**Kick-off: quadcopter frame, 450 mm wheelbase**

Hobby pilots, flying schools and light camera users want a bare quadcopter frame that they can fit out themselves and repair at the field. We sell it without motors, propellers, electronics or battery. Plan for 3,000 a year at a middle price.

**It must take**
- Four motors with the 16 x 19 mm M3 pattern, each giving up to 20 N of thrust, and 11-inch propellers with at least 30 mm between neighbouring tips.
- A battery of up to 0.8 kg, either 165 x 59 x 38 mm or 155 x 55 x 48 mm.
- A power board and a flight controller on the 30.5 mm square M3 pattern, and larger controllers on the 45 mm square. Allow 30 mm of height for the controller.
- A receiver or GPS of up to 100 g, at least 40 mm from the power board.
- Three leads from each motor, protected on their way to the body.

**Targets**
- Take-off mass up to 1.8 kg, with a level landing at 5 g.
- Frame mass no more than 550 g.
- No more than 420 x 420 x 300 mm without propellers.
- At least 120 mm of free height under the body for a camera.
- It stands on a 20 degree side slope with its battery in.
- A pilot can change an arm in the field with one hex key, and the new motor seat comes back level without measuring.
- Outdoor use, including wet grass, without rust.

**Our shop**
We are a small maker of model kits. We cut sheet and tube and do light assembly. We can pay for a handful of small tools, for pieces up to 150 mm long, but we have no room or staff for gluing and curing.

The designer's answer:

**What the loads ask for**

The wheelbase puts each rotor axis 225 mm from the centre. With the arms at 45 degrees, neighbours are 318 mm apart. An 11-inch propeller is 279 mm across, so the tips clear by 39 mm.

Two cases size the frame. In flight, each arm carries 20 N upward at its end. In a level 5 g landing, 1.8 kg gives 88 N, or 44 N a leg. Of that, the battery puts about 40 N on whatever holds it.

**Arms that come out**

A flat arm routed from 4 mm sheet, 30 mm wide, has a second moment of area of 160 mm⁴ from 120 mm² of section. A 16 x 14 mm tube has 1,331 mm⁴ from 47 mm², and the motor leads can run inside it. I take the tube. A 12 x 10 tube would carry the load, but it bends 2.5 times as far and leaves less room for leads.

The tube leaves its holder 108.5 mm from the centre, so the moment there is 20 N x 116.5 mm = 2.33 N m. On a section modulus of 166 mm³ that is 14 MPa.

For sheet and tube I choose phenolic laminate. It insulates the buyer's boards and does not screen the radio. Carbon-epoxy is about eight times as stiff, but it costs more and conducts. With a modulus of 7 GPa, the arm bends about 1.1 mm at full thrust. I can accept that statically; vibration has to be tested. The tube sizes are ones in which carbon is also sold, so carbon tubes can go into the same fittings if needed.

Folding arms would pack faster, but each needs a pivot and a latch, and both bring play. The brief asks for exchange, so the arm plugs in. It slides 31.5 mm into a split nylon root and stops on a shoulder. One M2.5 screw closes the split. A dog-point M4 screw enters a cross hole in the tube, so the arm can neither roll nor draw out if the clamp relaxes. Both screws take a 2 mm key. The cross holes, drilled in one jig, also place the motor box, so a new arm comes back level to about 0.7 degrees, given 0.1 mm of play at dog point and pegs.

**Turning arm bending into push and pull**

At the root's screws the moment is 20 N x 145.5 mm = 2.91 N m. A single 2 mm plate, with 28 mm of width left between and beside the screw holes there, would see 156 MPa in bending. Two plates 24 mm apart take the moment as 121 N of push in one and pull in the other. So the body is two 2 mm plates, 136 mm square with cut corners. The roots stand between them, with two aluminium spacers inboard of each. The power board sits on the lower plate and the flight controller on the upper one.

Round openings at the corners show the back of each root, where the leads come out. Slots in the top plate also let a key through to the screws that hold the legs and tray, so these can be tightened with the body closed.

**A motor seat on a round tube**

A round tube gives the motor no flat seat, and the screws of its 19 mm pair would miss a 16 mm tube. So two split clamps hold the tube 21 mm each side of the rotor axis, between an upper and a lower plate. Four M2.5 x 35 screws close the whole stack. At 0.15 N m above the lock nut's run-down torque, each screw pulls about 0.15 / (0.2 x 0.0025) = 300 N. The clamp halves stay 0.5 mm apart, so this force goes into the tube, and a peg in each half enters a cross hole.

There are 4 mm between tube and upper plate, enough for an M3 cap head on a washer. The motor's 16 mm screw pair goes up through 6.5 mm holes in the tube. The 19 mm pair goes in from the sides, with its key through slots in the lower plate. The leads drop through a window at the plate's outer end into the open tube, then run down its 14 mm bore and out through a 13 mm way in the root.

**Battery below, receiver above**

A battery on top would be easier to reach, but it would raise the centre of mass and take the receiver's place. I hang a tray on four 55 mm posts. The bay is 55 mm high, 60 mm wide between the strap slots and open at both ends, so long packs overhang. The tray's smallest middle section is 49 mm of 2 mm sheet. With 40 N spread over the pack's width it sees about 17 MPa.

The deck for the receiver stands 35 mm above the top plate. Its top is 63 mm above the power board's seat.

**Legs on the body, not on the arms**

Four short legs under the motors would send every landing through the arms, and the frame could not stand with an arm out. Two T legs under the body avoid both. Each strut leans out by 20 degrees, which sets the skids 228 mm apart.

The strut is 14 x 12 tube. At its socket's mouth the lever is 56 mm, so 44 N gives 2.5 N m and 20 MPa. The skid is 8 x 6 tube. Each half carries 22 N at 60 mm from the tee's end, which is 38 MPa. A cross bolt at the top and pegs at the bottom set the skid's direction, and foam sleeves take the ground.

**What 3,000 frames a year pays for**

The plates are routed, which needs no tooling of their own. Tubes are sawn, faced and cross-drilled. Spacers and posts are turned from 5 mm bar. The clamping pieces repeat: 4 roots, 16 clamp halves, 2 leg sockets and 4 tee halves in each frame. Machining them would cost work every time, so they are moulded in PA6-GF30 with 1 degree of draft. One clamp half serves all 16 places and one tee half all four. Sleeves and rubber end caps are moulded too, which makes six small tools, the longest for a 118 mm sleeve.

Screws and lock nuts are bought in stainless steel. Brass inserts carry the screws in roots and sockets.

**Putting it together**

Leg sockets and tray posts go under the lower plate first, then roots and spacers on top of it. The top plate arrives with the deck posts already on it and closes the body. Deck and tray follow. Each motor box is stacked upside down on its long screws, and the arm is pushed home, locked and pinched. The legs are built on the bench and plugged in last. Nothing is glued.

**Against the brief**

- Motors, boards and leads: met, with motor slots for 16 to 21 mm, the 30.5 mm square on both plates, the 45 mm one on the upper, and a 13 mm way for the leads. The key for the 19 mm motor screws passes the tube with very little room.
- Propellers: met, 39 mm between tips.
- Battery: met, both packs fit. Over the 48 mm pack 7 mm remain, and the power board's screw heads lie right above the straps. A low M3 head is 1.65 mm high, which leaves 5.35 mm for the strap. Posts of 50 mm would leave only 0.35 mm, and a head pressed into a lithium pack can start a fire. That pack is still to be tested, with low heads and thin straps.
- Controller height: met, 35 mm. Receiver distance: met, 63 mm less the power board's own height, which may reach 23 mm.
- 20 N thrust: its own stresses are low. But a clamp's two screws squeeze 5.5 mm of tube with 600 N, 55 MPa in the wall even in a perfect seat; crushing must be worked out. Resonance with running motors is to be tested.
- 5 g level landing: not shown. The sections above look sound, but each leg puts 44 N x 69 mm = 3.0 N m into the lower plate alone, which is 141 MPa on a strip as wide as its 32 mm foot. The foot must be widened or the plate thickened; then a drop test must confirm the whole leg and the lower plate that it bends.
- Mass: estimated at 480 g, to be weighed. With the battery, that leaves 520 g of the take-off mass for the buyer's parts.
- Size: met, 376 x 376 x 263 mm.
- Height under the body: met, 137 mm below the tray's screw heads.
- Side slope: met. Even with the centre of mass as high as the arms, 211 mm, it tips at 28 degrees.
- Arm change: met with one 2 mm key, after unplugging the motor, once the motor screws named below are supplied. Changing a bare tube would miss it: the box's nuts need a spanner, and M3 cap screws in the motor their own key. We therefore sell the spare tube only with its motor box already built, which costs more than a bare tube, and must supply M3 button-head motor screws with the frame, which take the same 2 mm key, so that the pilot can move the old motor across; they aren't in the model yet.
- Rust: stainless, brass and anodised parts; met. Nylon and laminate take up water, so their wet strength and fit must be worked out.
- Price: not costed; to be done before tools are ordered.

Another weak spot is a landing on one end of one skid. There, even 44 N, half the force of a level landing, gives about 150 MPa in the skid when it acts at the sleeve's end, so I expect it to break. That stays open: it needs a carbon tube of the same size, or a thicker one. Nylon clamps also lose grip with time and need retightening; the lock screws, pegs and cross bolts hold the tubes meanwhile. A leg's lock nuts can drop out once its screws are removed, while the arm roots keep theirs; the leg's pockets need the same crush ribs.

design.py (build123d, millimetres) builds the pieces and their assembly, and ends with product, the parts list, where each made piece names the folder of its shop programs.

FILE: design.py
"""Quadcopter frame in phenolic laminate, 450 size: two body plates, four clamped tube arms with motor boxes, deck, battery tray and two T legs."""

import math

from build123d import *


# Materials
CARBON = "phenolic laminate"
NYLON, ALUMINIUM, FOAM, RUBBER = "PA6-GF30", "aluminium 6061-T6", "foam", "rubber EPDM"

# Layout
WHEELBASE = 450
ARM_ANGLES = (45, 135, 225, 315)
ARM_Z = 211  # arm axes above the floor
PLATE = 2
BODY_GAP = 24
SKID_SPACING = 228
LEG_LEAN = 20
DRAFT = 1
LEAD_IN, EDGE_BREAK = 0.5, 0.3
BLEND, CORE_R = 1, 1  # roots of moulded walls; corners of cored pockets
TUBE_PLAY = 0.1  # on the diameter, between a ground tube and its slit socket
BORE_BAND = 0.08  # what the cored bore of a slit socket may stray each way

# Fasteners: M2.5 unless named. A clamp's screw takes 0.15 N m above the measured run-down torque of its lock nut, which gives 300 N.
# Clamps take out the play; every tube is also held and clocked by screws or pegs in its cross holes
THREAD, PITCH = 2.5, 0.45
SCREW_HOLE = 2.7
HEAD_D, HEAD_H, HEAD_EDGE, HEAD_KEY, HEAD_KEY_DEPTH = 4.5, 2.5, 0.2, 2, 1.4  # ISO 4762
BUTTON_D, BUTTON_H, BUTTON_FLAT, BUTTON_KEY, BUTTON_KEY_DEPTH = 4.7, 1.4, 2, 1.5, 1  # ISO 7380
SHORT_SCREW, PINCH_SCREW, CROSS_SCREW, LONG_SCREW = 6, 16, 25, 35  # in a lock nut, each stands three pitches or more past the ring
NUT_FLATS, NUT_HEX, NUT_H, NUT_COLLAR, NUT_CROWN = 5, 2.3, 3.5, 4.7, 4  # nylon-insert nut of the DIN 985 pattern
LOCK_THREAD, LOCK_PITCH, LOCK_SCREW, DOG_D, DOG_L = 4, 0.7, 5, 2.5, 1.2  # ISO 4028 M4 set screw with a short dog point
NUT_POCKET = 5.2  # across flats
NUT_RIB_D, NUT_RIB_H = 1, 0.2  # three crush ribs keep a root's nut while its screw is out
INSERT_D, INSERT_L, INSERT_DEPTH = 3.5, 4, 5.5  # the hole is deeper, to take the melt
PEG_D, PEG_H = 2.3, 1.5  # pilots that enter screw-size holes in the lower plate

# Roll-wrapped tubes
TUBE_WALL, TUBE_CHAMFER = 1, 0.3
ARM_D, ARM_LENGTH = 16, 172
STRUT_D, STRUT_LENGTH = 14, 187
SKID_D, SKID_LENGTH = 8, 304
PIN_HOLE, PIN_PLAY = 2.6, 0.1  # cross holes for screws, dog points and pegs, which are thinner by the play
KEY_HOLE = 6.5  # under the motor seat: passes an M3 screw and its key

# Body plates
BODY, BODY_CORNER, BODY_R = 136, 17, 4
ROOT_AT, SPACER_AT, ROOT_SPAN = 79.5, 57.5, 24  # screws along and across each arm
OPENING_AT, OPENING_D = 70, 15
STRAP_X, STRAP_LENGTH, STRAP_W = 42, 48, 3
INNER_STRAP_X, INNER_STRAP_LENGTH = 28, 54
CROSS_X, CROSS_LENGTH, CROSS_W = 56, 24, 2.7
WINDOW_NEAR, WINDOW_FAR, WINDOW_NARROW, WINDOW_WIDE, WINDOW_R = 32, 44, 30, 42, 3
BOARD_HOLE, BOARD_SMALL = 3.2, 30.5  # the 30.5 mm square M3 pattern of flight controllers and distribution boards
BOARD_LARGE = 45  # the 45 mm square M3 pattern
WIRE_HOLE = 16
EDGE_SLOT_Y, EDGE_SLOT_LENGTH = 53.5, 42
ROW_Y, ROW_PITCH, ROW_COUNT = 59, 9.2, 5
VENT, VENT_CORNER, VENT_RIB, CUTOUT_R = 31, 7, 6, 1.5

# Deck, tray, posts and spacers
POST_D, POST_LENGTH, POST_CHAMFER = 5, 35, 0.3
POST_THREAD, POST_DRILL, TAP_DRILL = 6, 8, 2.05
DECK_W, DECK_L, DECK_R = 50, 118, 4
DECK_POSTS = (40, 110)
TRAY_W, TRAY_L, TRAY_R = 60, 119, 9
TRAY_SLOT_Y, TRAY_SLOT_LENGTH, TRAY_SLOT_W, TRAY_SLOT_PITCH = 43.5, 20, 3.5, 10.5
# The bay is 55 high and 60 wide: it takes packs of 0.8 kg, 165 x 59 x 38 or 155 x 55 x 48, with room for straps under the power board's screw heads
TRAY_POST_LENGTH = 55
TRAY_POSTS = (2 * STRAP_X, 44)  # under the top plate's strap slots, through which a key reaches their screws
TRAY_WINGS_W, TRAY_WINGS_L, TRAY_WINGS_R = 93, 66, 4
TRAY_STRAPS, TRAY_STRAP_LENGTH = (63, 30), 22  # slots beside the pack for two 20 mm straps
TRAY_WINDOW_Y, TRAY_WINDOW_W, TRAY_WINDOW_L = 23, 48, 15

# Arm root: x runs outward from its two screws
ROOT_POST_R, ROOT_BACK, ROOT_BACK_W = 4, 5.5, 19
ROOT_D, ROOT_MOUTH = 20, 29
COLLAR_D, COLLAR_L = 21.5, 4
ROOT_STOP = -2.5  # shoulder for the tube
ROOT_WIRE_WAY = 13
ROOT_CORE_Y, ROOT_CORE_W, ROOT_CORE_L, ROOT_CORE_DEPTH = 6, 3.5, 4.5, 4
ROOT_PEG_X = 1
BOSS_X, BOSS_D, BOSS_TOP = 11, 8, 12  # holds the lock screw, flush
RECESS_X, RECESS, RECESS_DEPTH = 19, 6.5, 0.8
LUG_X, LUG_OUT, LUG_R, LUG_HALF, LUG_BLEND = 20, 11.5, 5, 6.5, 2
LUG_SEAT = 4.5  # floor of the nut pocket below the slit's middle
SLIT, SLIT_FROM = 1.8, 6  # stays open when the widest bore grips the thinnest tube

# Motor box: x runs outward from the rotor axis
BOX_W, BOX_BOW, BOX_R = 27.5, 45, 2.5
UPPER_ENDS, LOWER_ENDS = (26, 30), (25.5, 27)  # inward and outward
BOX_SCREWS = (42, 22)
SEAT_D, SEAT_BLEND, SEAT_HOLE = 36, 5, 10
MOTOR_SLOT_W, MOTOR_SLOT_FROM, MOTOR_SLOT_TO, MOTOR_SLOTS = 3.2, 8, 10.5, 8  # the 16 x 19 M3 pattern of 22xx motors
TAB_WINDOW_X, TAB_WINDOW_W, TAB_WINDOW_L, TAB_WINDOW_R = 25.5, 5.5, 15, 2
SIDE_SLOT_Y, SIDE_SLOT_LENGTH, SIDE_SLOT_W = 10, 23, 4
KEY_WINDOW_X, KEY_WINDOW_D = 10, 11
CLAMP_HALF, CLAMP_T, CLAMP_R = 12, 5.5, 1  # leaves 4 over the tube, for an M3 cap head on a washer
TUBE_PEG_H = 1.2  # pegs in the seats of clamps and tees
CLAMP_GAP = 0.5  # left between the halves, so that the screws squeeze the tube
CLAMP_CORE_Y, CLAMP_CORE, CLAMP_CORE_DEPTH = 6.5, 2.5, 4

# Tee: z runs up the strut from the skid's axis
TEE_D, TEE_L, TEE_GAP = 12, 44, 1.2
NECK_D, NECK_FOOT, NECK_TOP = 18, 11, 24
TEE_STOP = 5.5  # shoulder for the strut
EAR_Y, EAR_Z, EAR_R, EAR_FACE, EAR_BLEND = 11, 18, 4.5, 6.5, 1.2
WAIST_R, WAIST_FACE = 4, 7  # boss of the screw through the skid
TEE_SEAT = 5.3  # floors of the pockets for heads and nuts, from the seam
EAR_GAP = 0.6  # between the ears' pads, which meet if the screws are overtightened
TEE_PEG_Z, TEE_PEG_HOLE = 14, 5

# Leg socket, under the lower plate: x runs outward from where the strut's axis meets it
FOOT_BACK, FOOT_FRONT, FOOT_L, FOOT_T, FOOT_R = 13, 22, 32, 4.3, 1.5
FOOT_INNER_Y, FOOT_OUTER_Y = 12, 7  # its screws lie under the top plate's strap and cross slots, which pass the key
FOOT_PEG_X, FOOT_PEGS = 8, 26
SOCKET_D, SOCKET_L, SOCKET_VENT = 18.5, 36, 11
SOCKET_LUG_AT, SOCKET_LUG_OUT, SOCKET_SLIT_FROM = 28.5, 10.5, 13
SOCKET_BOLT_AT, SOCKET_BOLT_FACE, SOCKET_BOLT_SEAT = 16, 11, 9  # cross bolt through the strut

# Sleeves and caps
SLEEVE_D, SLEEVE_L, SLEEVE_FROM = 17, 118, 23
GROOVES, GROOVE_W, GROOVE_DEPTH, GROOVE_EDGE, SLEEVE_BEVEL = 7, 2, 1.5, 0.8, 1.5
CAP_D, CAP_L, CAP_END, CAP_R = 11, 13, 2, 1.5
SLEEVE_BORE, CAP_BORE = 7, 7.4  # both are stretched over the skid
CAP_RINGS, CAP_RING_PITCH, CAP_RING_W, CAP_RING_H = 2, 4, 1.5, 0.2  # grip rings in the cap

# Worked out
MOTOR_AT = WHEELBASE / 2
SKID_Z = SLEEVE_D / 2
LOWER_Z = ARM_Z - BODY_GAP / 2 - PLATE  # undersides of the plates
TOP_Z = ARM_Z + BODY_GAP / 2
DECK_Z = TOP_Z + PLATE + POST_LENGTH
TRAY_Z = LOWER_Z - TRAY_POST_LENGTH - PLATE
LEG_LENGTH = (LOWER_Z - SKID_Z) / math.cos(math.radians(LEG_LEAN))
SOCKET_X = SKID_SPACING / 2 - LEG_LENGTH * math.sin(math.radians(LEG_LEAN))
SOCKET_STOP = LEG_LENGTH - TEE_STOP - STRUT_LENGTH
ARM_SEAT = MOTOR_AT - ROOT_AT - ROOT_STOP  # the rotor axis, from the tube's inner end
FOOT_SCREWS = [(x - SOCKET_X, side * y) for x, y in ((STRAP_X, FOOT_INNER_Y), (CROSS_X + FOOT_OUTER_Y, FOOT_OUTER_Y)) for side in (1, -1)]
SLOPE = math.tan(math.radians(DRAFT))
GROOVE_PITCH = SLEEVE_L / (GROOVES + 1)
ABOVE = (Align.CENTER, Align.CENTER, Align.MIN)
BELOW = (Align.CENTER, Align.CENTER, Align.MAX)
STRUT_PLANE = Plane.XY.rotated((0, -LEG_LEAN, 0))  # z runs up the strut


def corners(spans):
    """The four corners of a centred rectangle."""
    return [(sx * spans[0] / 2, sy * spans[1] / 2) for sx, sy in ((1, 1), (-1, 1), (-1, -1), (1, -1))]


def on_arms(along, across=(0,)):
    """Places in plan that repeat on all four arms."""
    return [tuple(Vector(along, v).rotate(Axis.Z, angle))[:2] for angle in ARM_ANGLES for v in across]


ROOT_HOLES = on_arms(ROOT_AT, (-ROOT_SPAN / 2, ROOT_SPAN / 2))
SPACER_HOLES = on_arms(SPACER_AT, (-ROOT_SPAN / 2, ROOT_SPAN / 2))
FOOT_HOLES = [(side * (SOCKET_X + x), y) for side in (1, -1) for x, y in FOOT_SCREWS]
PEG_HOLES = on_arms(ROOT_AT + ROOT_PEG_X) + corners((2 * (SOCKET_X + FOOT_PEG_X), FOOT_PEGS))

# Cross holes through the tubes: distance from the first end, direction round the tube, diameter
ARM_HOLES = [(BOSS_X - ROOT_STOP, 0, PIN_HOLE),
             *[(ARM_SEAT + side * BOX_SCREWS[0] / 2, 0, PIN_HOLE) for side in (-1, 1)],
             *[(ARM_SEAT + side * MOTOR_SLOT_FROM, 0, KEY_HOLE) for side in (-1, 1)]]
STRUT_HOLES = [(TEE_PEG_Z - TEE_STOP, 0, TEE_PEG_HOLE), (LEG_LENGTH - TEE_STOP - SOCKET_BOLT_AT, 90, PIN_HOLE)]
SKID_HOLES = [(SKID_LENGTH / 2, 0, PIN_HOLE)]


def body_outline():
    """The square with cut corners and corner openings that both body plates share."""
    with BuildSketch() as outline:
        Rectangle(BODY, BODY)
        chamfer(outline.vertices(), BODY_CORNER)
        fillet(outline.vertices(), BODY_R)
        with Locations(*on_arms(OPENING_AT)):
            Circle(OPENING_D / 2, mode=Mode.SUBTRACT)
    return outline.sketch


def bowed_outline(back, front):
    """A strip as wide as the motor box, from -back to front, with both ends bowed."""
    with BuildSketch() as outline:
        Rectangle(2 * max(back, front), BOX_W)
        with Locations((front - BOX_BOW, 0)):
            Circle(BOX_BOW, mode=Mode.INTERSECT)
        with Locations((BOX_BOW - back, 0)):
            Circle(BOX_BOW, mode=Mode.INTERSECT)
        fillet([v for v in outline.vertices() if abs(v.Y) > 1], BOX_R)
    return outline.sketch


def make_top_plate():
    with BuildPart() as plate:
        extrude(body_outline(), PLATE)
        with BuildSketch() as cutouts:
            with PolarLocations((WINDOW_NEAR + WINDOW_FAR) / 2, 2, start_angle=90):
                half = (WINDOW_FAR - WINDOW_NEAR) / 2
                Polygon((-half, -WINDOW_NARROW / 2), (half, -WINDOW_WIDE / 2), (half, WINDOW_WIDE / 2), (-half, WINDOW_NARROW / 2), align=None)
            fillet(cutouts.vertices(), WINDOW_R)
            with PolarLocations(STRAP_X, 2):
                SlotOverall(STRAP_LENGTH, STRAP_W, rotation=90)
            with PolarLocations(INNER_STRAP_X, 2):
                SlotOverall(INNER_STRAP_LENGTH, STRAP_W, rotation=90)
            with PolarLocations(CROSS_X, 2):
                SlotOverall(CROSS_LENGTH, CROSS_W, rotation=45)
                SlotOverall(CROSS_LENGTH, CROSS_W, rotation=-45)
            Circle(WIRE_HOLE / 2)
        extrude(amount=PLATE, mode=Mode.SUBTRACT)
        with Locations(*ROOT_HOLES, *SPACER_HOLES, *corners(DECK_POSTS)):
            Hole(SCREW_HOLE / 2)
        with Locations(*corners((BOARD_SMALL, BOARD_SMALL)), *corners((BOARD_LARGE, BOARD_LARGE))):
            Hole(BOARD_HOLE / 2)
    return plate.part


def make_lower_plate():
    with BuildPart() as plate:
        extrude(body_outline(), PLATE)
        with BuildSketch() as cutouts:
            Rectangle(VENT, VENT)
            chamfer(cutouts.vertices(), VENT_CORNER)
            Rectangle(VENT_RIB, VENT, mode=Mode.SUBTRACT)
            fillet(cutouts.vertices(), CUTOUT_R)
            with GridLocations(0, 2 * EDGE_SLOT_Y, 1, 2):
                SlotOverall(EDGE_SLOT_LENGTH, STRAP_W)
        extrude(amount=PLATE, mode=Mode.SUBTRACT)
        with Locations(*ROOT_HOLES, *SPACER_HOLES, *FOOT_HOLES, *PEG_HOLES, *corners(TRAY_POSTS)):
            Hole(SCREW_HOLE / 2)
        with Locations(*corners((BOARD_SMALL, BOARD_SMALL))):
            Hole(BOARD_HOLE / 2)
        with GridLocations(ROW_PITCH, 2 * ROW_Y, ROW_COUNT, 2):
            Hole(BOARD_HOLE / 2)
    return plate.part


def make_deck():
    with BuildPart() as deck:
        with BuildSketch():
            RectangleRounded(DECK_W, DECK_L, DECK_R)
        extrude(amount=PLATE)
        with Locations(*corners(DECK_POSTS)):
            Hole(SCREW_HOLE / 2)
    return deck.part


def make_battery_tray():
    with BuildPart() as tray:
        with BuildSketch() as outline:
            RectangleRounded(TRAY_W, TRAY_L, TRAY_R)
            RectangleRounded(TRAY_WINGS_W, TRAY_WINGS_L, TRAY_WINGS_R)
            fillet(outline.vertices().filter_by(lambda v: math.isclose(abs(v.X), TRAY_W / 2) and abs(v.Y) < TRAY_SLOT_Y), CUTOUT_R)
            with GridLocations(TRAY_SLOT_PITCH, 2 * TRAY_SLOT_Y, ROW_COUNT, 2):
                SlotOverall(TRAY_SLOT_LENGTH, TRAY_SLOT_W, rotation=90, mode=Mode.SUBTRACT)
            with Locations(*corners(TRAY_STRAPS)):
                SlotOverall(TRAY_STRAP_LENGTH, STRAP_W, rotation=90, mode=Mode.SUBTRACT)
            with GridLocations(0, 2 * TRAY_WINDOW_Y, 1, 2):
                RectangleRounded(TRAY_WINDOW_W, TRAY_WINDOW_L, WINDOW_R, mode=Mode.SUBTRACT)
        extrude(amount=PLATE)
        with Locations(*corners(TRAY_POSTS)):
            Hole(SCREW_HOLE / 2)
    return tray.part


def make_upper_motor_plate():
    with BuildPart() as plate:
        with BuildSketch() as outline:
            add(bowed_outline(*UPPER_ENDS))
            Circle(SEAT_D / 2)
            fillet([v for v in outline.vertices() if abs(v.X) < SEAT_D / 2], SEAT_BLEND)
            Circle(SEAT_HOLE / 2, mode=Mode.SUBTRACT)
            with PolarLocations((MOTOR_SLOT_FROM + MOTOR_SLOT_TO) / 2, MOTOR_SLOTS):
                SlotCenterToCenter(MOTOR_SLOT_TO - MOTOR_SLOT_FROM, MOTOR_SLOT_W, mode=Mode.SUBTRACT)
            with Locations((TAB_WINDOW_X, 0)):
                RectangleRounded(TAB_WINDOW_W, TAB_WINDOW_L, TAB_WINDOW_R, mode=Mode.SUBTRACT)
        extrude(amount=PLATE)
        with Locations(*corners(BOX_SCREWS)):
            Hole(SCREW_HOLE / 2)
    return plate.part


def make_lower_motor_plate():
    """A key reaches the motor's 19 mm pair of screws through the side slots, and its 16 mm pair through the windows and the tube."""
    with BuildPart() as plate:
        with BuildSketch():
            add(bowed_outline(*LOWER_ENDS))
            with GridLocations(0, 2 * SIDE_SLOT_Y, 1, 2):
                SlotOverall(SIDE_SLOT_LENGTH, SIDE_SLOT_W, mode=Mode.SUBTRACT)
            with GridLocations(2 * KEY_WINDOW_X, 0, 2, 1):
                Circle(KEY_WINDOW_D / 2, mode=Mode.SUBTRACT)
        extrude(amount=PLATE)
        with Locations(*corners(BOX_SCREWS)):
            Hole(SCREW_HOLE / 2)
    return plate.part


def tube(diameter, length, cross_holes):
    """A length of tube along z from 0. Its ends are chamfered outside as a lead-in, and inside to spare the motor leads."""
    with BuildPart() as piece:
        with BuildSketch():
            Circle(diameter / 2)
        extrude(amount=length)
        Hole(diameter / 2 - TUBE_WALL)
        chamfer(piece.edges().filter_by(GeomType.CIRCLE), TUBE_CHAMFER)
        for at, direction, size in cross_holes:
            with Locations(Pos(0, 0, at) * Rot(0, 0, direction) * Rot(0, 90, 0)):
                Hole(size / 2)
    return piece.part


def make_arm_tube():
    return tube(ARM_D, ARM_LENGTH, ARM_HOLES)


def make_strut():
    return tube(STRUT_D, STRUT_LENGTH, STRUT_HOLES)


def make_skid_tube():
    return tube(SKID_D, SKID_LENGTH, SKID_HOLES)


def standoff(length):
    """A round post along z from 0, tapped at both ends."""
    point = TAP_DRILL / 2 / math.tan(math.radians(59))
    with BuildPart() as post:
        Cylinder(POST_D / 2, length, align=ABOVE)
        chamfer(post.edges().filter_by(GeomType.CIRCLE), POST_CHAMFER)
        with BuildSketch(Plane.XZ):
            Polygon((0, 0), (THREAD / 2 + POST_CHAMFER, 0), (THREAD / 2, POST_CHAMFER), (THREAD / 2, POST_THREAD),
                    (TAP_DRILL / 2, POST_THREAD), (TAP_DRILL / 2, POST_DRILL), (0, POST_DRILL + point), align=None)
        hole = revolve(axis=Axis.Z, mode=Mode.SUBTRACT)
        mirror(hole, about=Plane.XY.offset(length / 2), mode=Mode.SUBTRACT)
    return post.part


def make_post():
    return standoff(POST_LENGTH)


def make_tray_post():
    return standoff(TRAY_POST_LENGTH)


def make_spacer():
    return standoff(BODY_GAP)


def root_bore():
    """The stepped room in the arm root: lead-in, tube seat and the way for the motor leads."""
    r = (ARM_D + TUBE_PLAY) / 2
    with BuildPart() as bore:
        with BuildSketch():
            Polygon((-ROOT_BACK, 0), (ROOT_MOUTH, 0), (ROOT_MOUTH, r + LEAD_IN), (ROOT_MOUTH - LEAD_IN, r), (ROOT_STOP, r),
                    (ROOT_STOP, ROOT_WIRE_WAY / 2), (-ROOT_BACK, ROOT_WIRE_WAY / 2), align=None)
        revolve(axis=Axis.X)
    return bore.part


def root_slit():
    with BuildPart() as slit:
        with Locations((ROOT_MOUTH, TUBE_WALL - ARM_D / 2)):
            Box(ROOT_MOUTH - SLIT_FROM, 2 * LUG_R + 1, SLIT, align=(Align.MAX, Align.MAX, Align.CENTER))
    return slit.part


def arm_root_moulding():
    with BuildPart() as root:
        # Flange between the body plates
        with BuildSketch():
            SlotCenterToCenter(ROOT_SPAN, 2 * ROOT_POST_R, rotation=90)
            Rectangle(ROOT_BACK, ROOT_BACK_W, align=(Align.MAX, Align.CENTER))
        extrude(amount=BODY_GAP / 2, both=True, taper=DRAFT)
        # Socket, with the pinch lug blended into it
        with BuildSketch():
            Polygon((0, 0), (ROOT_MOUTH - LEAD_IN, 0), (ROOT_MOUTH - LEAD_IN, ROOT_D / 2), (0, ROOT_D / 2), align=None)
        revolve(axis=Axis.X)
        fillet(root.edges(Select.NEW), BLEND)
        with BuildSketch():
            with Locations((LUG_X, -LUG_OUT / 2)):
                SlotCenterToCenter(LUG_OUT, 2 * LUG_R, rotation=90)
        extrude(amount=LUG_HALF, both=True, taper=DRAFT)
        fillet([e for e in root.edges(Select.NEW) if e.center().Y < -ROOT_D / 4], LUG_BLEND)
        # Collar
        with BuildSketch():
            step = (COLLAR_D - ROOT_D) / 2
            Polygon((ROOT_MOUTH - COLLAR_L, 0), (ROOT_MOUTH, 0), (ROOT_MOUTH, COLLAR_D / 2 - LEAD_IN), (ROOT_MOUTH - LEAD_IN, COLLAR_D / 2),
                    (ROOT_MOUTH - COLLAR_L + step / 2, COLLAR_D / 2), (ROOT_MOUTH - COLLAR_L, ROOT_D / 2 - step / 2), align=None)
        revolve(axis=Axis.X)
        # Square recess and the lock screw's boss on top
        with BuildSketch(Plane.XY.offset(ROOT_D / 2)):
            with Locations((RECESS_X, 0)):
                Rectangle(RECESS, RECESS)
        extrude(amount=-RECESS_DEPTH, mode=Mode.SUBTRACT)
        with BuildSketch():
            with Locations((BOSS_X, 0)):
                Circle(BOSS_D / 2)
        extrude(amount=BOSS_TOP, taper=DRAFT)
        add(root_bore(), mode=Mode.SUBTRACT)
        add(root_slit(), mode=Mode.SUBTRACT)
        with Locations((LUG_X, -LUG_OUT)):
            Hole(SCREW_HOLE / 2)
        with BuildSketch(Plane.XY.offset(-LUG_SEAT)):
            with Locations((LUG_X, -LUG_OUT)):
                RegularPolygon(NUT_POCKET / 2, 6, major_radius=False)
                with PolarLocations((NUT_POCKET + NUT_RIB_D) / 2 - NUT_RIB_H, 3, start_angle=30):
                    Circle(NUT_RIB_D / 2, mode=Mode.SUBTRACT)
        extrude(amount=-LUG_HALF, mode=Mode.SUBTRACT)
        with Locations((BOSS_X, 0)):
            Cylinder((LOCK_THREAD - LOCK_PITCH) / 2, BOSS_TOP, align=ABOVE, mode=Mode.SUBTRACT)
        # Insert holes and coring, from both plate faces
        for side in (1, -1):
            face = Plane((0, 0, side * BODY_GAP / 2), x_dir=(1, 0, 0), z_dir=(0, 0, side))
            with BuildSketch(face):
                with GridLocations(0, 2 * ROOT_CORE_Y, 1, 2):
                    RectangleRounded(ROOT_CORE_W, ROOT_CORE_L, CORE_R)
            extrude(amount=-ROOT_CORE_DEPTH, taper=DRAFT, mode=Mode.SUBTRACT)
            with Locations(face):
                with GridLocations(0, ROOT_SPAN, 1, 2):
                    CounterSinkHole(INSERT_D / 2, INSERT_D / 2 + EDGE_BREAK, depth=INSERT_DEPTH, counter_sink_angle=90)
                    Cone(SCREW_HOLE / 2, SCREW_HOLE / 2 + BODY_GAP / 2 * SLOPE, BODY_GAP / 2, align=BELOW, mode=Mode.SUBTRACT)
        with Locations((ROOT_PEG_X, 0, -BODY_GAP / 2)):
            Cylinder(PEG_D / 2, PEG_H, align=BELOW)
        chamfer(root.faces().sort_by(Axis.Z)[0].edges(), EDGE_BREAK)
    return root.part


def make_arm_root():
    with BuildPart() as root:
        add(arm_root_moulding())
        with Locations((BOSS_X, 0, BOSS_TOP)):
            CounterSinkHole(LOCK_THREAD / 2, LOCK_THREAD / 2 + HEAD_EDGE, depth=BOSS_TOP, counter_sink_angle=90)
    return root.part


def tube_peg(hole, tube_d):
    """A peg that stands in a tube's seat, along z from the tube's axis, and enters its cross hole."""
    with BuildPart() as peg:
        with Locations((0, 0, tube_d / 2 - TUBE_PEG_H)):
            Cylinder((hole - PIN_PLAY) / 2, 2 * TUBE_PEG_H, align=ABOVE)
        chamfer(peg.edges().sort_by(Axis.Z)[0], HEAD_EDGE)
    return peg.part


def clamp_seat():
    """The tube's room in a motor clamp, eased at both faces so that no edge bites the laminate. Its peg sets the wheelbase and levels the motor seat."""
    r, end = ARM_D / 2, CLAMP_T / 2
    with BuildPart() as seat:
        with BuildSketch():
            Polygon((-end, 0), (end, 0), (end, r + LEAD_IN), (end - LEAD_IN, r), (LEAD_IN - end, r), (-end, r + LEAD_IN), align=None)
        revolve(axis=Axis.X)
        add(tube_peg(PIN_HOLE, ARM_D), mode=Mode.SUBTRACT)
    return seat.part


def make_motor_clamp():
    """One half: the tube's axis is x, the plate lies on its top."""
    with BuildPart() as clamp:
        with BuildSketch(Plane.XY.offset(CLAMP_GAP / 2)):
            RectangleRounded(CLAMP_T, BOX_W, CLAMP_R)
        extrude(amount=CLAMP_HALF - CLAMP_GAP / 2, taper=DRAFT)
        add(clamp_seat(), mode=Mode.SUBTRACT)
        with BuildSketch(Plane.XY.offset(CLAMP_HALF)):
            with GridLocations(0, 2 * CLAMP_CORE_Y, 1, 2):
                RectangleRounded(CLAMP_CORE, CLAMP_CORE, CORE_R)
        extrude(amount=-CLAMP_CORE_DEPTH, taper=DRAFT, mode=Mode.SUBTRACT)
        with Locations((0, 0, CLAMP_HALF)):
            with GridLocations(0, BOX_SCREWS[1], 1, 2):
                Cone(SCREW_HOLE / 2, SCREW_HOLE / 2 + CLAMP_HALF * SLOPE, CLAMP_HALF, align=BELOW, mode=Mode.SUBTRACT)
    return clamp.part


def tee_rooms():
    """The seats for skid and strut, with their lead-ins and the peg that enters the strut."""
    with BuildPart() as rooms:
        with BuildSketch():
            r, end = SKID_D / 2, TEE_L / 2
            Polygon((0, -end), (r + LEAD_IN, -end), (r, LEAD_IN - end), (r, end - LEAD_IN), (r + LEAD_IN, end), (0, end), align=None)
        revolve(axis=Axis.Y)
        with BuildSketch(Plane.XZ):
            r = STRUT_D / 2
            Polygon((0, TEE_STOP), (r, TEE_STOP), (r, NECK_TOP - LEAD_IN), (r + LEAD_IN, NECK_TOP), (0, NECK_TOP), align=None)
        revolve(axis=Axis.Z)
        with Locations(Plane.YZ):
            with Locations((0, TEE_PEG_Z)):
                add(tube_peg(TEE_PEG_HOLE, STRUT_D), mode=Mode.SUBTRACT)
    return rooms.part


def make_tee_half():
    """One half, on the +x side of the seam; the skid's axis is y. Turned about z it is the other half."""
    ears = [(EAR_Y, EAR_Z), (-EAR_Y, EAR_Z)]
    with BuildPart() as tee:
        # Neck, with the ears blended into it
        with BuildSketch(Plane.XZ):
            Polygon((0, 0), (NECK_FOOT / 2, 0), (NECK_D / 2, TEE_STOP - BLEND), (NECK_D / 2, NECK_TOP), (0, NECK_TOP), align=None)
        revolve(axis=Axis.Z)
        with BuildSketch(Plane.YZ):
            with Locations((0, EAR_Z)):
                SlotCenterToCenter(2 * EAR_Y, 2 * EAR_R)
        extrude(amount=EAR_FACE, both=True, taper=DRAFT)
        fillet(tee.edges(Select.NEW).filter_by(lambda e: abs(e.center().Y) > NECK_D / 4), EAR_BLEND)
        # Barrel, with a boss for the screw through the skid
        Cylinder(TEE_D / 2, TEE_L, rotation=(90, 0, 0))
        with BuildSketch(Plane.YZ):
            Circle(WAIST_R)
        extrude(amount=WAIST_FACE, taper=DRAFT)
        split(bisect_by=Plane.YZ.offset(TEE_GAP / 2))
        # Pads on the seam
        with BuildSketch(Plane.YZ.offset(TEE_GAP / 2)):
            with Locations(*ears):
                Circle(EAR_R - LEAD_IN)
        extrude(amount=(EAR_GAP - TEE_GAP) / 2)
        add(tee_rooms(), mode=Mode.SUBTRACT)
        # Each pocket takes a screw's head or a nut
        for turn, places in ((30, ears), (0, [(0, 0)])):
            with BuildSketch(Plane.YZ.offset(TEE_SEAT)):
                with Locations(*places):
                    RegularPolygon(NUT_POCKET / 2, 6, major_radius=False, rotation=turn)
            extrude(amount=NECK_D / 2, taper=-DRAFT, mode=Mode.SUBTRACT)
            with Locations(Plane.YZ):
                with Locations(*places):
                    Hole(SCREW_HOLE / 2)
    return tee.part


def socket_bore():
    """The stepped room in the leg socket, with its slit."""
    r = (STRUT_D + TUBE_PLAY) / 2
    with BuildPart() as bore:
        with BuildSketch(Plane.XZ.rotated((0, -LEG_LEAN, 0))):
            Polygon((0, FOOT_T), (0, -SOCKET_L), (r + LEAD_IN, -SOCKET_L), (r, LEAD_IN - SOCKET_L), (r, -SOCKET_STOP),
                    (SOCKET_VENT / 2, -SOCKET_STOP), (SOCKET_VENT / 2, FOOT_T), align=None)
        revolve(axis=Axis((0, 0, 0), STRUT_PLANE.z_dir))
        with Locations(STRUT_PLANE.offset(-SOCKET_L)):
            Box(SOCKET_LUG_OUT + LUG_R + 1, SLIT, SOCKET_L - SOCKET_SLIT_FROM, align=(Align.MIN, Align.CENTER, Align.MIN))
    return bore.part


def leg_socket_moulding():
    """Its top lies on z = 0, where the strut's axis meets the lower plate; the strut leaves toward +x."""
    side = Plane.XZ.rotated((0, -LEG_LEAN, 0))
    lug, bolt = (SOCKET_LUG_OUT, -SOCKET_LUG_AT), (0, -SOCKET_BOLT_AT)
    with BuildPart() as socket:
        with BuildSketch(Plane.XZ):
            with Locations(((FOOT_FRONT - FOOT_BACK) / 2, 0)):
                RectangleRounded(FOOT_BACK + FOOT_FRONT, 2 * FOOT_T, FOOT_R)
        extrude(amount=FOOT_L / 2, both=True, taper=DRAFT)
        with Locations(STRUT_PLANE.offset(FOOT_T)):
            Cylinder(SOCKET_D / 2, SOCKET_L + FOOT_T, rotation=(0, 0, 90), align=BELOW)
        fillet([e for e in socket.edges(Select.NEW) if e.center().Z < -FOOT_T / 2], BLEND)
        # Pinch lug, and the bosses of the cross bolt
        with BuildSketch(side):
            with Locations((SOCKET_LUG_OUT / 2, -SOCKET_LUG_AT)):
                SlotCenterToCenter(SOCKET_LUG_OUT, 2 * LUG_R)
        extrude(amount=LUG_HALF, both=True, taper=DRAFT)
        fillet([e for e in socket.edges(Select.NEW) if e.center().X > SOCKET_D / 2], LUG_BLEND)
        with BuildSketch(side):
            with Locations(bolt):
                Circle(WAIST_R)
        extrude(amount=SOCKET_BOLT_FACE, both=True, taper=DRAFT)
        split(bisect_by=Plane.XY, keep=Keep.BOTTOM)
        add(socket_bore(), mode=Mode.SUBTRACT)
        for place, seat in ((lug, LUG_SEAT), (bolt, SOCKET_BOLT_SEAT)):
            with Locations(side):
                with Locations(place):
                    Hole(SCREW_HOLE / 2)
            with BuildSketch(side.offset(-seat)):
                with Locations(place):
                    RegularPolygon(NUT_POCKET / 2, 6, major_radius=False, rotation=30)
            extrude(amount=-LUG_HALF, mode=Mode.SUBTRACT)
        with Locations((FOOT_PEG_X, 0)):
            with GridLocations(0, FOOT_PEGS, 1, 2):
                Cone(PEG_D / 2, PEG_D / 2 - PEG_H * math.tan(math.radians(LEG_LEAN + 2 * DRAFT)), PEG_H, align=ABOVE)
    return socket.part


def make_leg_socket():
    with BuildPart() as socket:
        add(leg_socket_moulding())
        with Locations(*FOOT_SCREWS):
            CounterSinkHole(INSERT_D / 2, INSERT_D / 2 + EDGE_BREAK, depth=INSERT_DEPTH, counter_sink_angle=90)
    return socket.part


def make_sleeve():
    with BuildPart() as sleeve:
        with BuildSketch(Plane.XZ) as section:
            with Locations((SLEEVE_BORE / 2, 0)):
                Rectangle((SLEEVE_D - SLEEVE_BORE) / 2, SLEEVE_L, align=Align.MIN)
            with Locations((SLEEVE_D / 2, SLEEVE_L / 2)):
                with GridLocations(0, GROOVE_PITCH, 1, GROOVES):
                    Rectangle(2 * GROOVE_DEPTH, GROOVE_W, mode=Mode.SUBTRACT)
            first, *grooves, last = section.vertices().group_by(Axis.X)[-1].sort_by(Axis.Y)
            chamfer(grooves, GROOVE_EDGE)
            chamfer([first, last], SLEEVE_BEVEL)
        revolve(axis=Axis.Z)
    return sleeve.part


def make_end_cap():
    """Its mouth lies on z = 0."""
    with BuildPart() as cap:
        Cylinder(CAP_D / 2, CAP_L, align=ABOVE)
        fillet(cap.edges().sort_by(Axis.Z)[-1], CAP_R)
        with Locations(Plane.YX):
            CounterSinkHole(CAP_BORE / 2, CAP_BORE / 2 + LEAD_IN, depth=CAP_L - CAP_END, counter_sink_angle=90)
        with BuildSketch(Plane.XZ):
            with Locations((CAP_BORE / 2, (CAP_L - CAP_END) / 2)):
                with GridLocations(0, CAP_RING_PITCH, 1, CAP_RINGS):
                    Polygon((0, -CAP_RING_W / 2), (0, CAP_RING_W / 2), (-CAP_RING_H, CAP_RING_W / 4), align=None)
        revolve(axis=Axis.Z)
    return cap.part


def make_cap_screw(length):
    with BuildPart() as screw:
        Cylinder(HEAD_D / 2, HEAD_H, align=ABOVE)
        chamfer(screw.edges().sort_by(Axis.Z)[-1], HEAD_EDGE)
        Cylinder(THREAD / 2, length, align=BELOW)
        chamfer(screw.edges().sort_by(Axis.Z)[0], EDGE_BREAK)
        with BuildSketch(Plane.XY.offset(HEAD_H)):
            RegularPolygon(HEAD_KEY / 2, 6, major_radius=False)
        extrude(amount=-HEAD_KEY_DEPTH, mode=Mode.SUBTRACT)
    return screw.part


def make_button_screw():
    with BuildPart() as screw:
        with BuildSketch(Plane.XZ):
            with BuildLine():
                rim, crown = (BUTTON_D / 2, HEAD_EDGE), (BUTTON_FLAT / 2, BUTTON_H)
                Polyline(crown, (0, BUTTON_H), (0, -SHORT_SCREW), (THREAD / 2 - EDGE_BREAK, -SHORT_SCREW), (THREAD / 2, EDGE_BREAK - SHORT_SCREW),
                         (THREAD / 2, 0), (BUTTON_D / 2, 0), rim)
                RadiusArc(rim, crown, -BUTTON_D / 2)
            make_face()
        revolve(axis=Axis.Z)
        with BuildSketch(Plane.XY.offset(BUTTON_H)):
            RegularPolygon(BUTTON_KEY / 2, 6, major_radius=False)
        extrude(amount=-BUTTON_KEY_DEPTH, mode=Mode.SUBTRACT)
    return screw.part


def make_lock_screw():
    """Its top lies on z = 0."""
    with BuildPart() as screw:
        Cylinder(LOCK_THREAD / 2, LOCK_SCREW - DOG_L, align=BELOW)
        Cylinder(DOG_D / 2, LOCK_SCREW, align=BELOW)
        chamfer(screw.edges().sort_by(Axis.Z)[0], HEAD_EDGE)
        with BuildSketch():
            RegularPolygon(HEAD_KEY / 2, 6, major_radius=False)
        extrude(amount=-HEAD_KEY_DEPTH, mode=Mode.SUBTRACT)
    return screw.part


def make_lock_nut():
    with BuildPart() as nut:
        with BuildSketch():
            RegularPolygon(NUT_FLATS / 2, 6, major_radius=False)
        extrude(amount=NUT_HEX)
        with Locations((0, 0, NUT_HEX)):
            Cone(NUT_COLLAR / 2, NUT_CROWN / 2, NUT_H - NUT_HEX, align=ABOVE)
        Hole(THREAD / 2)
    return nut.part


def make_insert():
    with BuildPart() as insert:
        Cylinder(INSERT_D / 2, INSERT_L, align=BELOW)
        Hole(THREAD / 2)
    return insert.part

if __name__ == "__main__":
    arm_root, arm_tube, motor_clamp = make_arm_root(), make_arm_tube(), make_motor_clamp()
    upper_motor_plate, lower_motor_plate = make_upper_motor_plate(), make_lower_motor_plate()
    leg_socket, strut, tee_half, skid_tube = make_leg_socket(), make_strut(), make_tee_half(), make_skid_tube()
    sleeve, end_cap, post, tray_post, spacer = make_sleeve(), make_end_cap(), make_post(), make_tray_post(), make_spacer()
    short_screw, pinch_screw, cross_screw, long_screw = (make_cap_screw(length) for length in (SHORT_SCREW, PINCH_SCREW, CROSS_SCREW, LONG_SCREW))
    button_screw, lock_screw, lock_nut, insert = make_button_screw(), make_lock_screw(), make_lock_nut(), make_insert()

    flip, about_face = Rot(180, 0, 0), Rot(0, 0, 180)
    roots = [Rot(0, 0, angle) * Pos(ROOT_AT, 0, ARM_Z) for angle in ARM_ANGLES]
    boxes = [Rot(0, 0, angle) * Pos(MOTOR_AT, 0, ARM_Z) for angle in ARM_ANGLES]
    sockets = [Rot(0, 0, angle) * Pos(SOCKET_X, 0, LOWER_Z) for angle in (0, 180)]
    tees = [Rot(0, 0, angle) * Pos(SKID_SPACING / 2, 0, SKID_Z) * Rot(0, -LEG_LEAN, 0) for angle in (0, 180)]
    skid_ends = [tee * Rot(angle, 0, 0) for tee in tees for angle in (90, -90)]
    socket_lugs = [socket * Rot(0, -LEG_LEAN, 0) * Pos(SOCKET_LUG_OUT, 0, -SOCKET_LUG_AT) * Rot(90, 0, 30) for socket in sockets]
    cross_bolts = [socket * Rot(0, -LEG_LEAN, 0) * Pos(0, 0, -SOCKET_BOLT_AT) * Rot(90, 0, 30) for socket in sockets]
    tee_bolts = [tee * Pos(0, y, z) * Rot(0, -90, turn) for tee in tees for y, z, turn in ((EAR_Y, EAR_Z, 0), (-EAR_Y, EAR_Z, 0), (0, 0, 30))]

    assembly = Compound(children=[
        Pos(0, 0, LOWER_Z) * make_lower_plate(),  # Lower plate-1
        Pos(0, 0, TOP_Z) * make_top_plate(),  # Top plate-1
        Pos(0, 0, DECK_Z) * make_deck(),  # Deck-1
        Pos(0, 0, TRAY_Z) * make_battery_tray(),  # Battery tray-1
        *[Pos(x, y, LOWER_Z + PLATE) * spacer for x, y in SPACER_HOLES],  # Spacer
        *[Pos(x, y, TOP_Z + PLATE) * post for x, y in corners(DECK_POSTS)],  # Post
        *[Pos(x, y, TRAY_Z + PLATE) * tray_post for x, y in corners(TRAY_POSTS)],  # Tray post
        *[root * arm_root for root in roots],  # Arm root
        *[root * face * Pos(0, side * ROOT_SPAN / 2, BODY_GAP / 2) * insert for root in roots for face in (Pos(), flip) for side in (1, -1)],  # Insert
        *[root * Pos(LUG_X, -LUG_OUT, LUG_HALF) * pinch_screw for root in roots],  # Pinch screw
        *[root * Pos(LUG_X, -LUG_OUT, -LUG_SEAT) * flip * lock_nut for root in roots],  # Lock nut
        *[root * Pos(BOSS_X, 0, ARM_D / 2 + LOCK_SCREW - DOG_L) * lock_screw for root in roots],  # Lock screw
        *[root * Pos(ROOT_STOP, 0, 0) * Rot(0, 90, 0) * arm_tube for root in roots],  # Arm tube
        *[box * Pos(0, 0, CLAMP_HALF) * upper_motor_plate for box in boxes],  # Upper motor plate
        *[box * Pos(0, 0, -CLAMP_HALF - PLATE) * lower_motor_plate for box in boxes],  # Lower motor plate
        *[box * half * end * Pos(BOX_SCREWS[0] / 2, 0, 0) * motor_clamp for box in boxes for half in (flip, Pos()) for end in (Pos(), about_face)],  # Motor clamp
        *[box * Pos(x, y, CLAMP_HALF + PLATE) * long_screw for box in boxes for x, y in corners(BOX_SCREWS)],  # Long screw
        *[box * Pos(x, y, -CLAMP_HALF - PLATE) * flip * lock_nut for box in boxes for x, y in corners(BOX_SCREWS)],  # Lock nut
        *[socket * leg_socket for socket in sockets],  # Leg socket
        *[socket * Pos(x, y, 0) * insert for socket in sockets for x, y in FOOT_SCREWS],  # Insert
        *[lug * Pos(0, 0, LUG_HALF) * pinch_screw for lug in socket_lugs],  # Pinch screw
        *[lug * Pos(0, 0, -LUG_SEAT) * flip * lock_nut for lug in socket_lugs],  # Lock nut
        *[tee * Pos(0, 0, TEE_STOP) * strut for tee in tees],  # Strut
        *[tee * half * tee_half for tee in tees for half in (about_face, Pos())],  # Tee half
        *[bolt * Pos(0, 0, TEE_SEAT) * pinch_screw for bolt in tee_bolts],  # Pinch screw
        *[bolt * Pos(0, 0, -TEE_SEAT) * flip * lock_nut for bolt in tee_bolts],  # Lock nut
        *[bolt * Pos(0, 0, SOCKET_BOLT_FACE) * cross_screw for bolt in cross_bolts],  # Cross screw
        *[bolt * Pos(0, 0, -SOCKET_BOLT_SEAT) * flip * lock_nut for bolt in cross_bolts],  # Lock nut
        *[end * Pos(0, 0, -SKID_LENGTH / 2) * skid_tube for end in skid_ends[::2]],  # Skid tube
        *[end * Pos(0, 0, SLEEVE_FROM) * sleeve for end in skid_ends],  # Sleeve
        *[end * Pos(0, 0, SKID_LENGTH / 2 + CAP_END - CAP_L) * end_cap for end in skid_ends],  # End cap
        *[Pos(x, y, LOWER_Z + PLATE) * short_screw for x, y in FOOT_HOLES + corners(TRAY_POSTS)],  # Short screw
        *[Pos(x, y, LOWER_Z) * flip * short_screw for x, y in ROOT_HOLES + SPACER_HOLES],  # Short screw
        *[Pos(x, y, TOP_Z) * flip * short_screw for x, y in corners(DECK_POSTS)],  # Short screw
        *[Pos(x, y, TOP_Z + PLATE) * short_screw for x, y in ROOT_HOLES + SPACER_HOLES],  # Short screw
        *[Pos(x, y, TRAY_Z) * flip * short_screw for x, y in corners(TRAY_POSTS)],  # Short screw
        *[Pos(x, y, DECK_Z + PLATE) * button_screw for x, y in corners(DECK_POSTS)],  # Deck screw
    ])

    def copies(piece, first, count=1):
        return [f"{piece}-{first + k}" for k in range(count)]

    def way(place, direction):
        """A direction of that place, in the product's frame."""
        return [round(c, 6) for c in (place * Pos(*direction)).position - place.position]

    def made(folder, material, finish, **more):
        return {"folder": folder, "material": material, "finish": finish, **more}

    def thread(male, d, pitch, start, end, x=0):
        return {"male": male, "d": d, "pitch": pitch, "from": [x, 0, start], "to": [x, 0, end]}

    def tapped(length):
        return [thread(False, THREAD, PITCH, z, abs(z - POST_THREAD)) for z in (0, length)]

    def bore_band(place, tube_d):
        return {"features": [{"at": list(place.position), "d": tube_d + TUBE_PLAY, "size": [-BORE_BAND, BORE_BAND]}]}

    UP, DOWN = [0, 0, 1], [0, 0, -1]

    turns_in_nut = math.ceil((PINCH_SCREW - LUG_HALF - LUG_SEAT) / PITCH)
    turns_in_boss = math.ceil((BOSS_TOP - ARM_D / 2 + DOG_L) / LOCK_PITCH)
    slack, unlocked = 360, 360 * math.ceil(DOG_L / LOCK_PITCH)
    bodies, joints, joins, order = {"frame": ["Lower plate-1"]}, [], [], []

    def put(names, source, travel):
        return {"put": names, "from": source, "travel": travel}

    # Leg sockets and tray posts go under the lower plate while both its sides are open
    order += [{"put": ["Lower plate-1"]}]
    for k in range(len(sockets)):
        name, inserts = f"Leg socket-{k + 1}", copies("Insert", 17 + 4 * k, 4)
        joins += [[each, name, "press"] for each in inserts]  # set hot, so that the nylon flows into their knurl
        order += [{"group": f"socket {k + 1}", "steps": [{"put": [name]}, put(inserts, UP, 10)]}, put([f"@socket {k + 1}"], DOWN, 20)]
    order += [put(copies("Short screw", 1, 8), UP, 15), put(copies("Tray post", 1, 4), DOWN, 15), put(copies("Short screw", 9, 4), UP, 15)]
    # Roots and spacers stand on it; the top plate, with the deck's posts, closes the body
    for k in range(len(roots)):
        name, inserts = f"Arm root-{k + 1}", copies("Insert", 1 + 4 * k, 4)
        joins += [[each, name, "press"] for each in inserts]  # set hot, so that the nylon flows into their knurl
        joins += [[f"Lock nut-{k + 1}", name, "press"]]
        order += [{"group": f"root {k + 1}", "steps": [
            {"put": [name]}, put(inserts[:2], UP, 10), put(inserts[2:], DOWN, 10), put([f"Lock nut-{k + 1}"], DOWN, 15)]},
            put([f"@root {k + 1}"], UP, 20), put(copies("Short screw", 13 + 2 * k, 2), DOWN, 15)]
    order += [
        put(copies("Spacer", 1, 8), UP, 30), put(copies("Short screw", 21, 8), DOWN, 15),
        {"group": "lid", "steps": [{"put": ["Top plate-1"]}, put(copies("Post", 1, 4), UP, 15), put(copies("Short screw", 29, 4), DOWN, 15)]},
        put(["@lid"], UP, 20), put(copies("Short screw", 33, 16), UP, 15),
        put(["Deck-1"], UP, 20), put(copies("Deck screw", 1, 4), UP, 15),
        put(["Battery tray-1"], DOWN, 30), put(copies("Short screw", 49, 4), DOWN, 15)]
    # Each arm rolls and draws out once its pinch screw is slack and its lock screw is backed out of the tube.
    # The builder's motor leads run through the tab's window, the tube and the root's back
    for k, root in enumerate(roots):
        n, outward = k + 1, way(root, (1, 0, 0))
        tube_name, clamps = f"Arm tube-{n}", copies("Motor clamp", 1 + 4 * k, 4)
        screws, nuts = copies("Long screw", 1 + 4 * k, 4), copies("Lock nut", 5 + 4 * k, 4)
        bodies[f"arm {n}"] = [tube_name, f"Upper motor plate-{n}", f"Lower motor plate-{n}", *clamps, *screws, *nuts]
        bodies[f"pinch screw {n}"] = [f"Pinch screw-{n}"]
        bodies[f"lock screw {n}"] = [f"Lock screw-{n}"]
        joints += [
            {"name": f"pinch {n}", "type": "screw", "on": "frame", "moves": f"pinch screw {n}", "pitch": PITCH,
             "at": list((root * Pos(LUG_X, -LUG_OUT, 0)).position), "axis": UP, "range": [0, 360 * turns_in_nut], "comes_out": True},
            {"name": f"lock {n}", "type": "screw", "on": "frame", "moves": f"lock screw {n}", "pitch": LOCK_PITCH,
             "at": list((root * Pos(BOSS_X, 0, BOSS_TOP)).position), "axis": UP, "range": [0, 360 * turns_in_boss], "comes_out": True},
            {"name": f"arm {n}", "type": "turn-slide", "on": "frame", "moves": f"arm {n}", "at": list((root * Pos(LUG_X, 0, 0)).position), "axis": outward,
             "range": {"slide": [0, 40], "turn": [-180, 180]}, "comes_out": True, "after": {f"pinch {n}": slack, f"lock {n}": unlocked},
             "holds_by": [f"Arm root-{n}", tube_name]}]
        # The box is stacked upside down, with the tube's free end on a rest: the screws pilot the halves and the lower plate, the pegs the tube
        order += [{"group": f"arm {n}", "steps": [
            {"put": [f"Upper motor plate-{n}"]}, put(screws, UP, 40), put(clamps[2:], DOWN, 40), put([tube_name], DOWN, 35), put(clamps[:2], DOWN, 25),
            put([f"Lower motor plate-{n}"], DOWN, 15), put(nuts, DOWN, 10)]},
            put([f"@arm {n}"], outward, 45), put([f"Lock screw-{n}"], UP, 10), put([f"Pinch screw-{n}"], UP, 20)]
    # Each tee closes on strut and skid together; the leg is pushed home, bolted through, which sets its skid fore and aft, and pinched
    for k, (tee, lug) in enumerate(zip(tees, socket_lugs)):
        n, halves, outer, inner = k + 1, copies("Tee half", 1 + 2 * k, 2), way(tee, (1, 0, 0)), way(tee, (-1, 0, 0))
        sleeves, caps = copies("Sleeve", 1 + 2 * k, 2), copies("End cap", 1 + 2 * k, 2)
        ends = [way(end, UP) for end in skid_ends[2 * k:2 * k + 2]]
        joins += [[half, f"Strut-{n}", "clamp"] for half in halves]  # the third screw goes through the skid
        joins += [[f"Leg socket-{n}", f"Strut-{n}", "clamp"]]
        joins += [[each, f"Skid tube-{n}", "press"] for each in sleeves + caps]
        order += [{"group": f"leg {n}", "steps": [
            {"put": halves[:1]}, put([f"Skid tube-{n}", f"Strut-{n}"], outer, 20), put(halves[1:], outer, 20),
            put(copies("Lock nut", 23 + 3 * k, 3), outer, 15), put(copies("Pinch screw", 7 + 3 * k, 3), inner, 20),
            *[put([each], end, 140) for each, end in zip(sleeves, ends)], *[put([each], end, 20) for each, end in zip(caps, ends)]]},
            put([f"@leg {n}"], way(tee, DOWN), 40), put([f"Lock nut-{20 + n}", f"Lock nut-{28 + n}"], way(lug, DOWN), 15),
            put([f"Cross screw-{n}"], way(lug, UP), 30), put([f"Pinch screw-{4 + n}"], way(lug, UP), 20)]

    def each_arm(joint, *values):
        return {joint.format(k + 1): values[k % len(values)] for k in range(len(ARM_ANGLES))}

    product = {
        "name": "Carbon quadcopter frame, 450 mm",
        "yearly": 3000,
        "pieces": {
            "Lower plate": made("lower_plate", CARBON, "#242424 plastic"),
            "Top plate": made("top_plate", CARBON, "#242424 plastic"),
            "Deck": made("deck", CARBON, "#242424 plastic"),
            "Battery tray": made("battery_tray", CARBON, "#242424 plastic"),
            "Upper motor plate": made("upper_motor_plate", CARBON, "#242424 plastic"),
            "Lower motor plate": made("lower_motor_plate", CARBON, "#242424 plastic"),
            "Arm tube": made("arm_tube", CARBON, "#303030 plastic"),
            "Strut": made("strut", CARBON, "#303030 plastic"),
            "Skid tube": made("skid_tube", CARBON, "#303030 plastic"),
            "Arm root": made("arm_root", NYLON, "#34353b plastic", threads=[thread(False, LOCK_THREAD, LOCK_PITCH, BOSS_TOP, ARM_D / 2, BOSS_X)]),
            "Motor clamp": made("motor_clamp", NYLON, "black plastic"),
            "Leg socket": made("leg_socket", NYLON, "black plastic"),
            "Tee half": made("tee_half", NYLON, "black plastic"),
            "Post": made("post", ALUMINIUM, "black anodised", threads=tapped(POST_LENGTH)),
            "Tray post": made("tray_post", ALUMINIUM, "black anodised", threads=tapped(TRAY_POST_LENGTH)),
            "Spacer": made("spacer", ALUMINIUM, "black anodised", threads=tapped(BODY_GAP)),
            "Sleeve": made("sleeve", FOAM, "black foam"),
            "End cap": made("end_cap", RUBBER, "black rubber"),
            "Short screw": {"bought": f"ISO4762 M2.5x{SHORT_SCREW} with locking patch", "finish": "stainless steel"},
            "Pinch screw": {"bought": f"ISO4762 M2.5x{PINCH_SCREW}", "finish": "stainless steel"},
            "Cross screw": {"bought": f"ISO4762 M2.5x{CROSS_SCREW}", "finish": "stainless steel"},
            "Lock screw": {"bought": f"set screw with dog point and locking patch, ISO 4028 M{LOCK_THREAD}x{LOCK_SCREW}", "material": "stainless steel 304",
                           "finish": "blackened steel", "threads": [thread(True, LOCK_THREAD, LOCK_PITCH, 0, DOG_L - LOCK_SCREW)]},
            "Long screw": {"bought": f"ISO4762 M2.5x{LONG_SCREW}", "finish": "stainless steel"},
            "Deck screw": {"bought": f"ISO7380 M2.5x{SHORT_SCREW} with locking patch", "finish": "stainless steel"},
            "Lock nut": {"bought": f"nylon-insert lock nut M2.5, {NUT_H} high", "material": "stainless steel 304",
                         "finish": "blackened steel", "threads": [thread(False, THREAD, PITCH, 0, NUT_H)]},
            "Insert": {"bought": f"INSERT M2.5x{INSERT_L}"},  # drawn at the size of its hole, without the knurl
        },
        "bodies": bodies,
        "joins": joins,
        "joints": joints,
        "order": order,
        "tolerances": {"Arm root": bore_band(Pos(LUG_X, 0, 0), ARM_D), "Leg socket": bore_band(STRUT_PLANE.offset(-SOCKET_LUG_AT).location, STRUT_D)},
        "drives": [],  # sold bare: the builder fits motors, propellers, boards and battery
        "tools": [{"on": "Battery tray-1", "at": [0, 0, TRAY_Z + PLATE], "payload_kg": 0.8}],
        "carries": [{"on": ["Battery tray-1"], "newtons": 8}],
        "show": [
            {"move": each_arm("lock {}", unlocked) | each_arm("pinch {}", slack), "seconds": 1},
            {"move": each_arm("arm {}.turn", 90, -90), "seconds": 1},
            {"move": each_arm("arm {}.slide", 25), "seconds": 1},
            {"move": each_arm("arm {}.slide", 0), "seconds": 1},
            {"move": each_arm("arm {}.turn", 0), "seconds": 1},
            {"move": each_arm("lock {}", 0) | each_arm("pinch {}", 0), "seconds": 1},
        ],
        "spec": {
            "grams": 480,
            "mates": [["Top plate-1", f"holes {BOARD_SMALL}"], ["Lower plate-1", f"holes {BOARD_SMALL}"]],
            "loads": [  # full thrust on each arm; a 5 g landing at 1.8 kg, of which 0.8 kg is on the tray
                *[{"on": f"Upper motor plate-{k + 1}", "newtons": 20, "way": UP} for k in range(len(ARM_ANGLES))],
                {"on": "Battery tray-1", "newtons": 40, "way": DOWN}, {"on": "Top plate-1", "newtons": 50, "way": DOWN}],
        },
    }
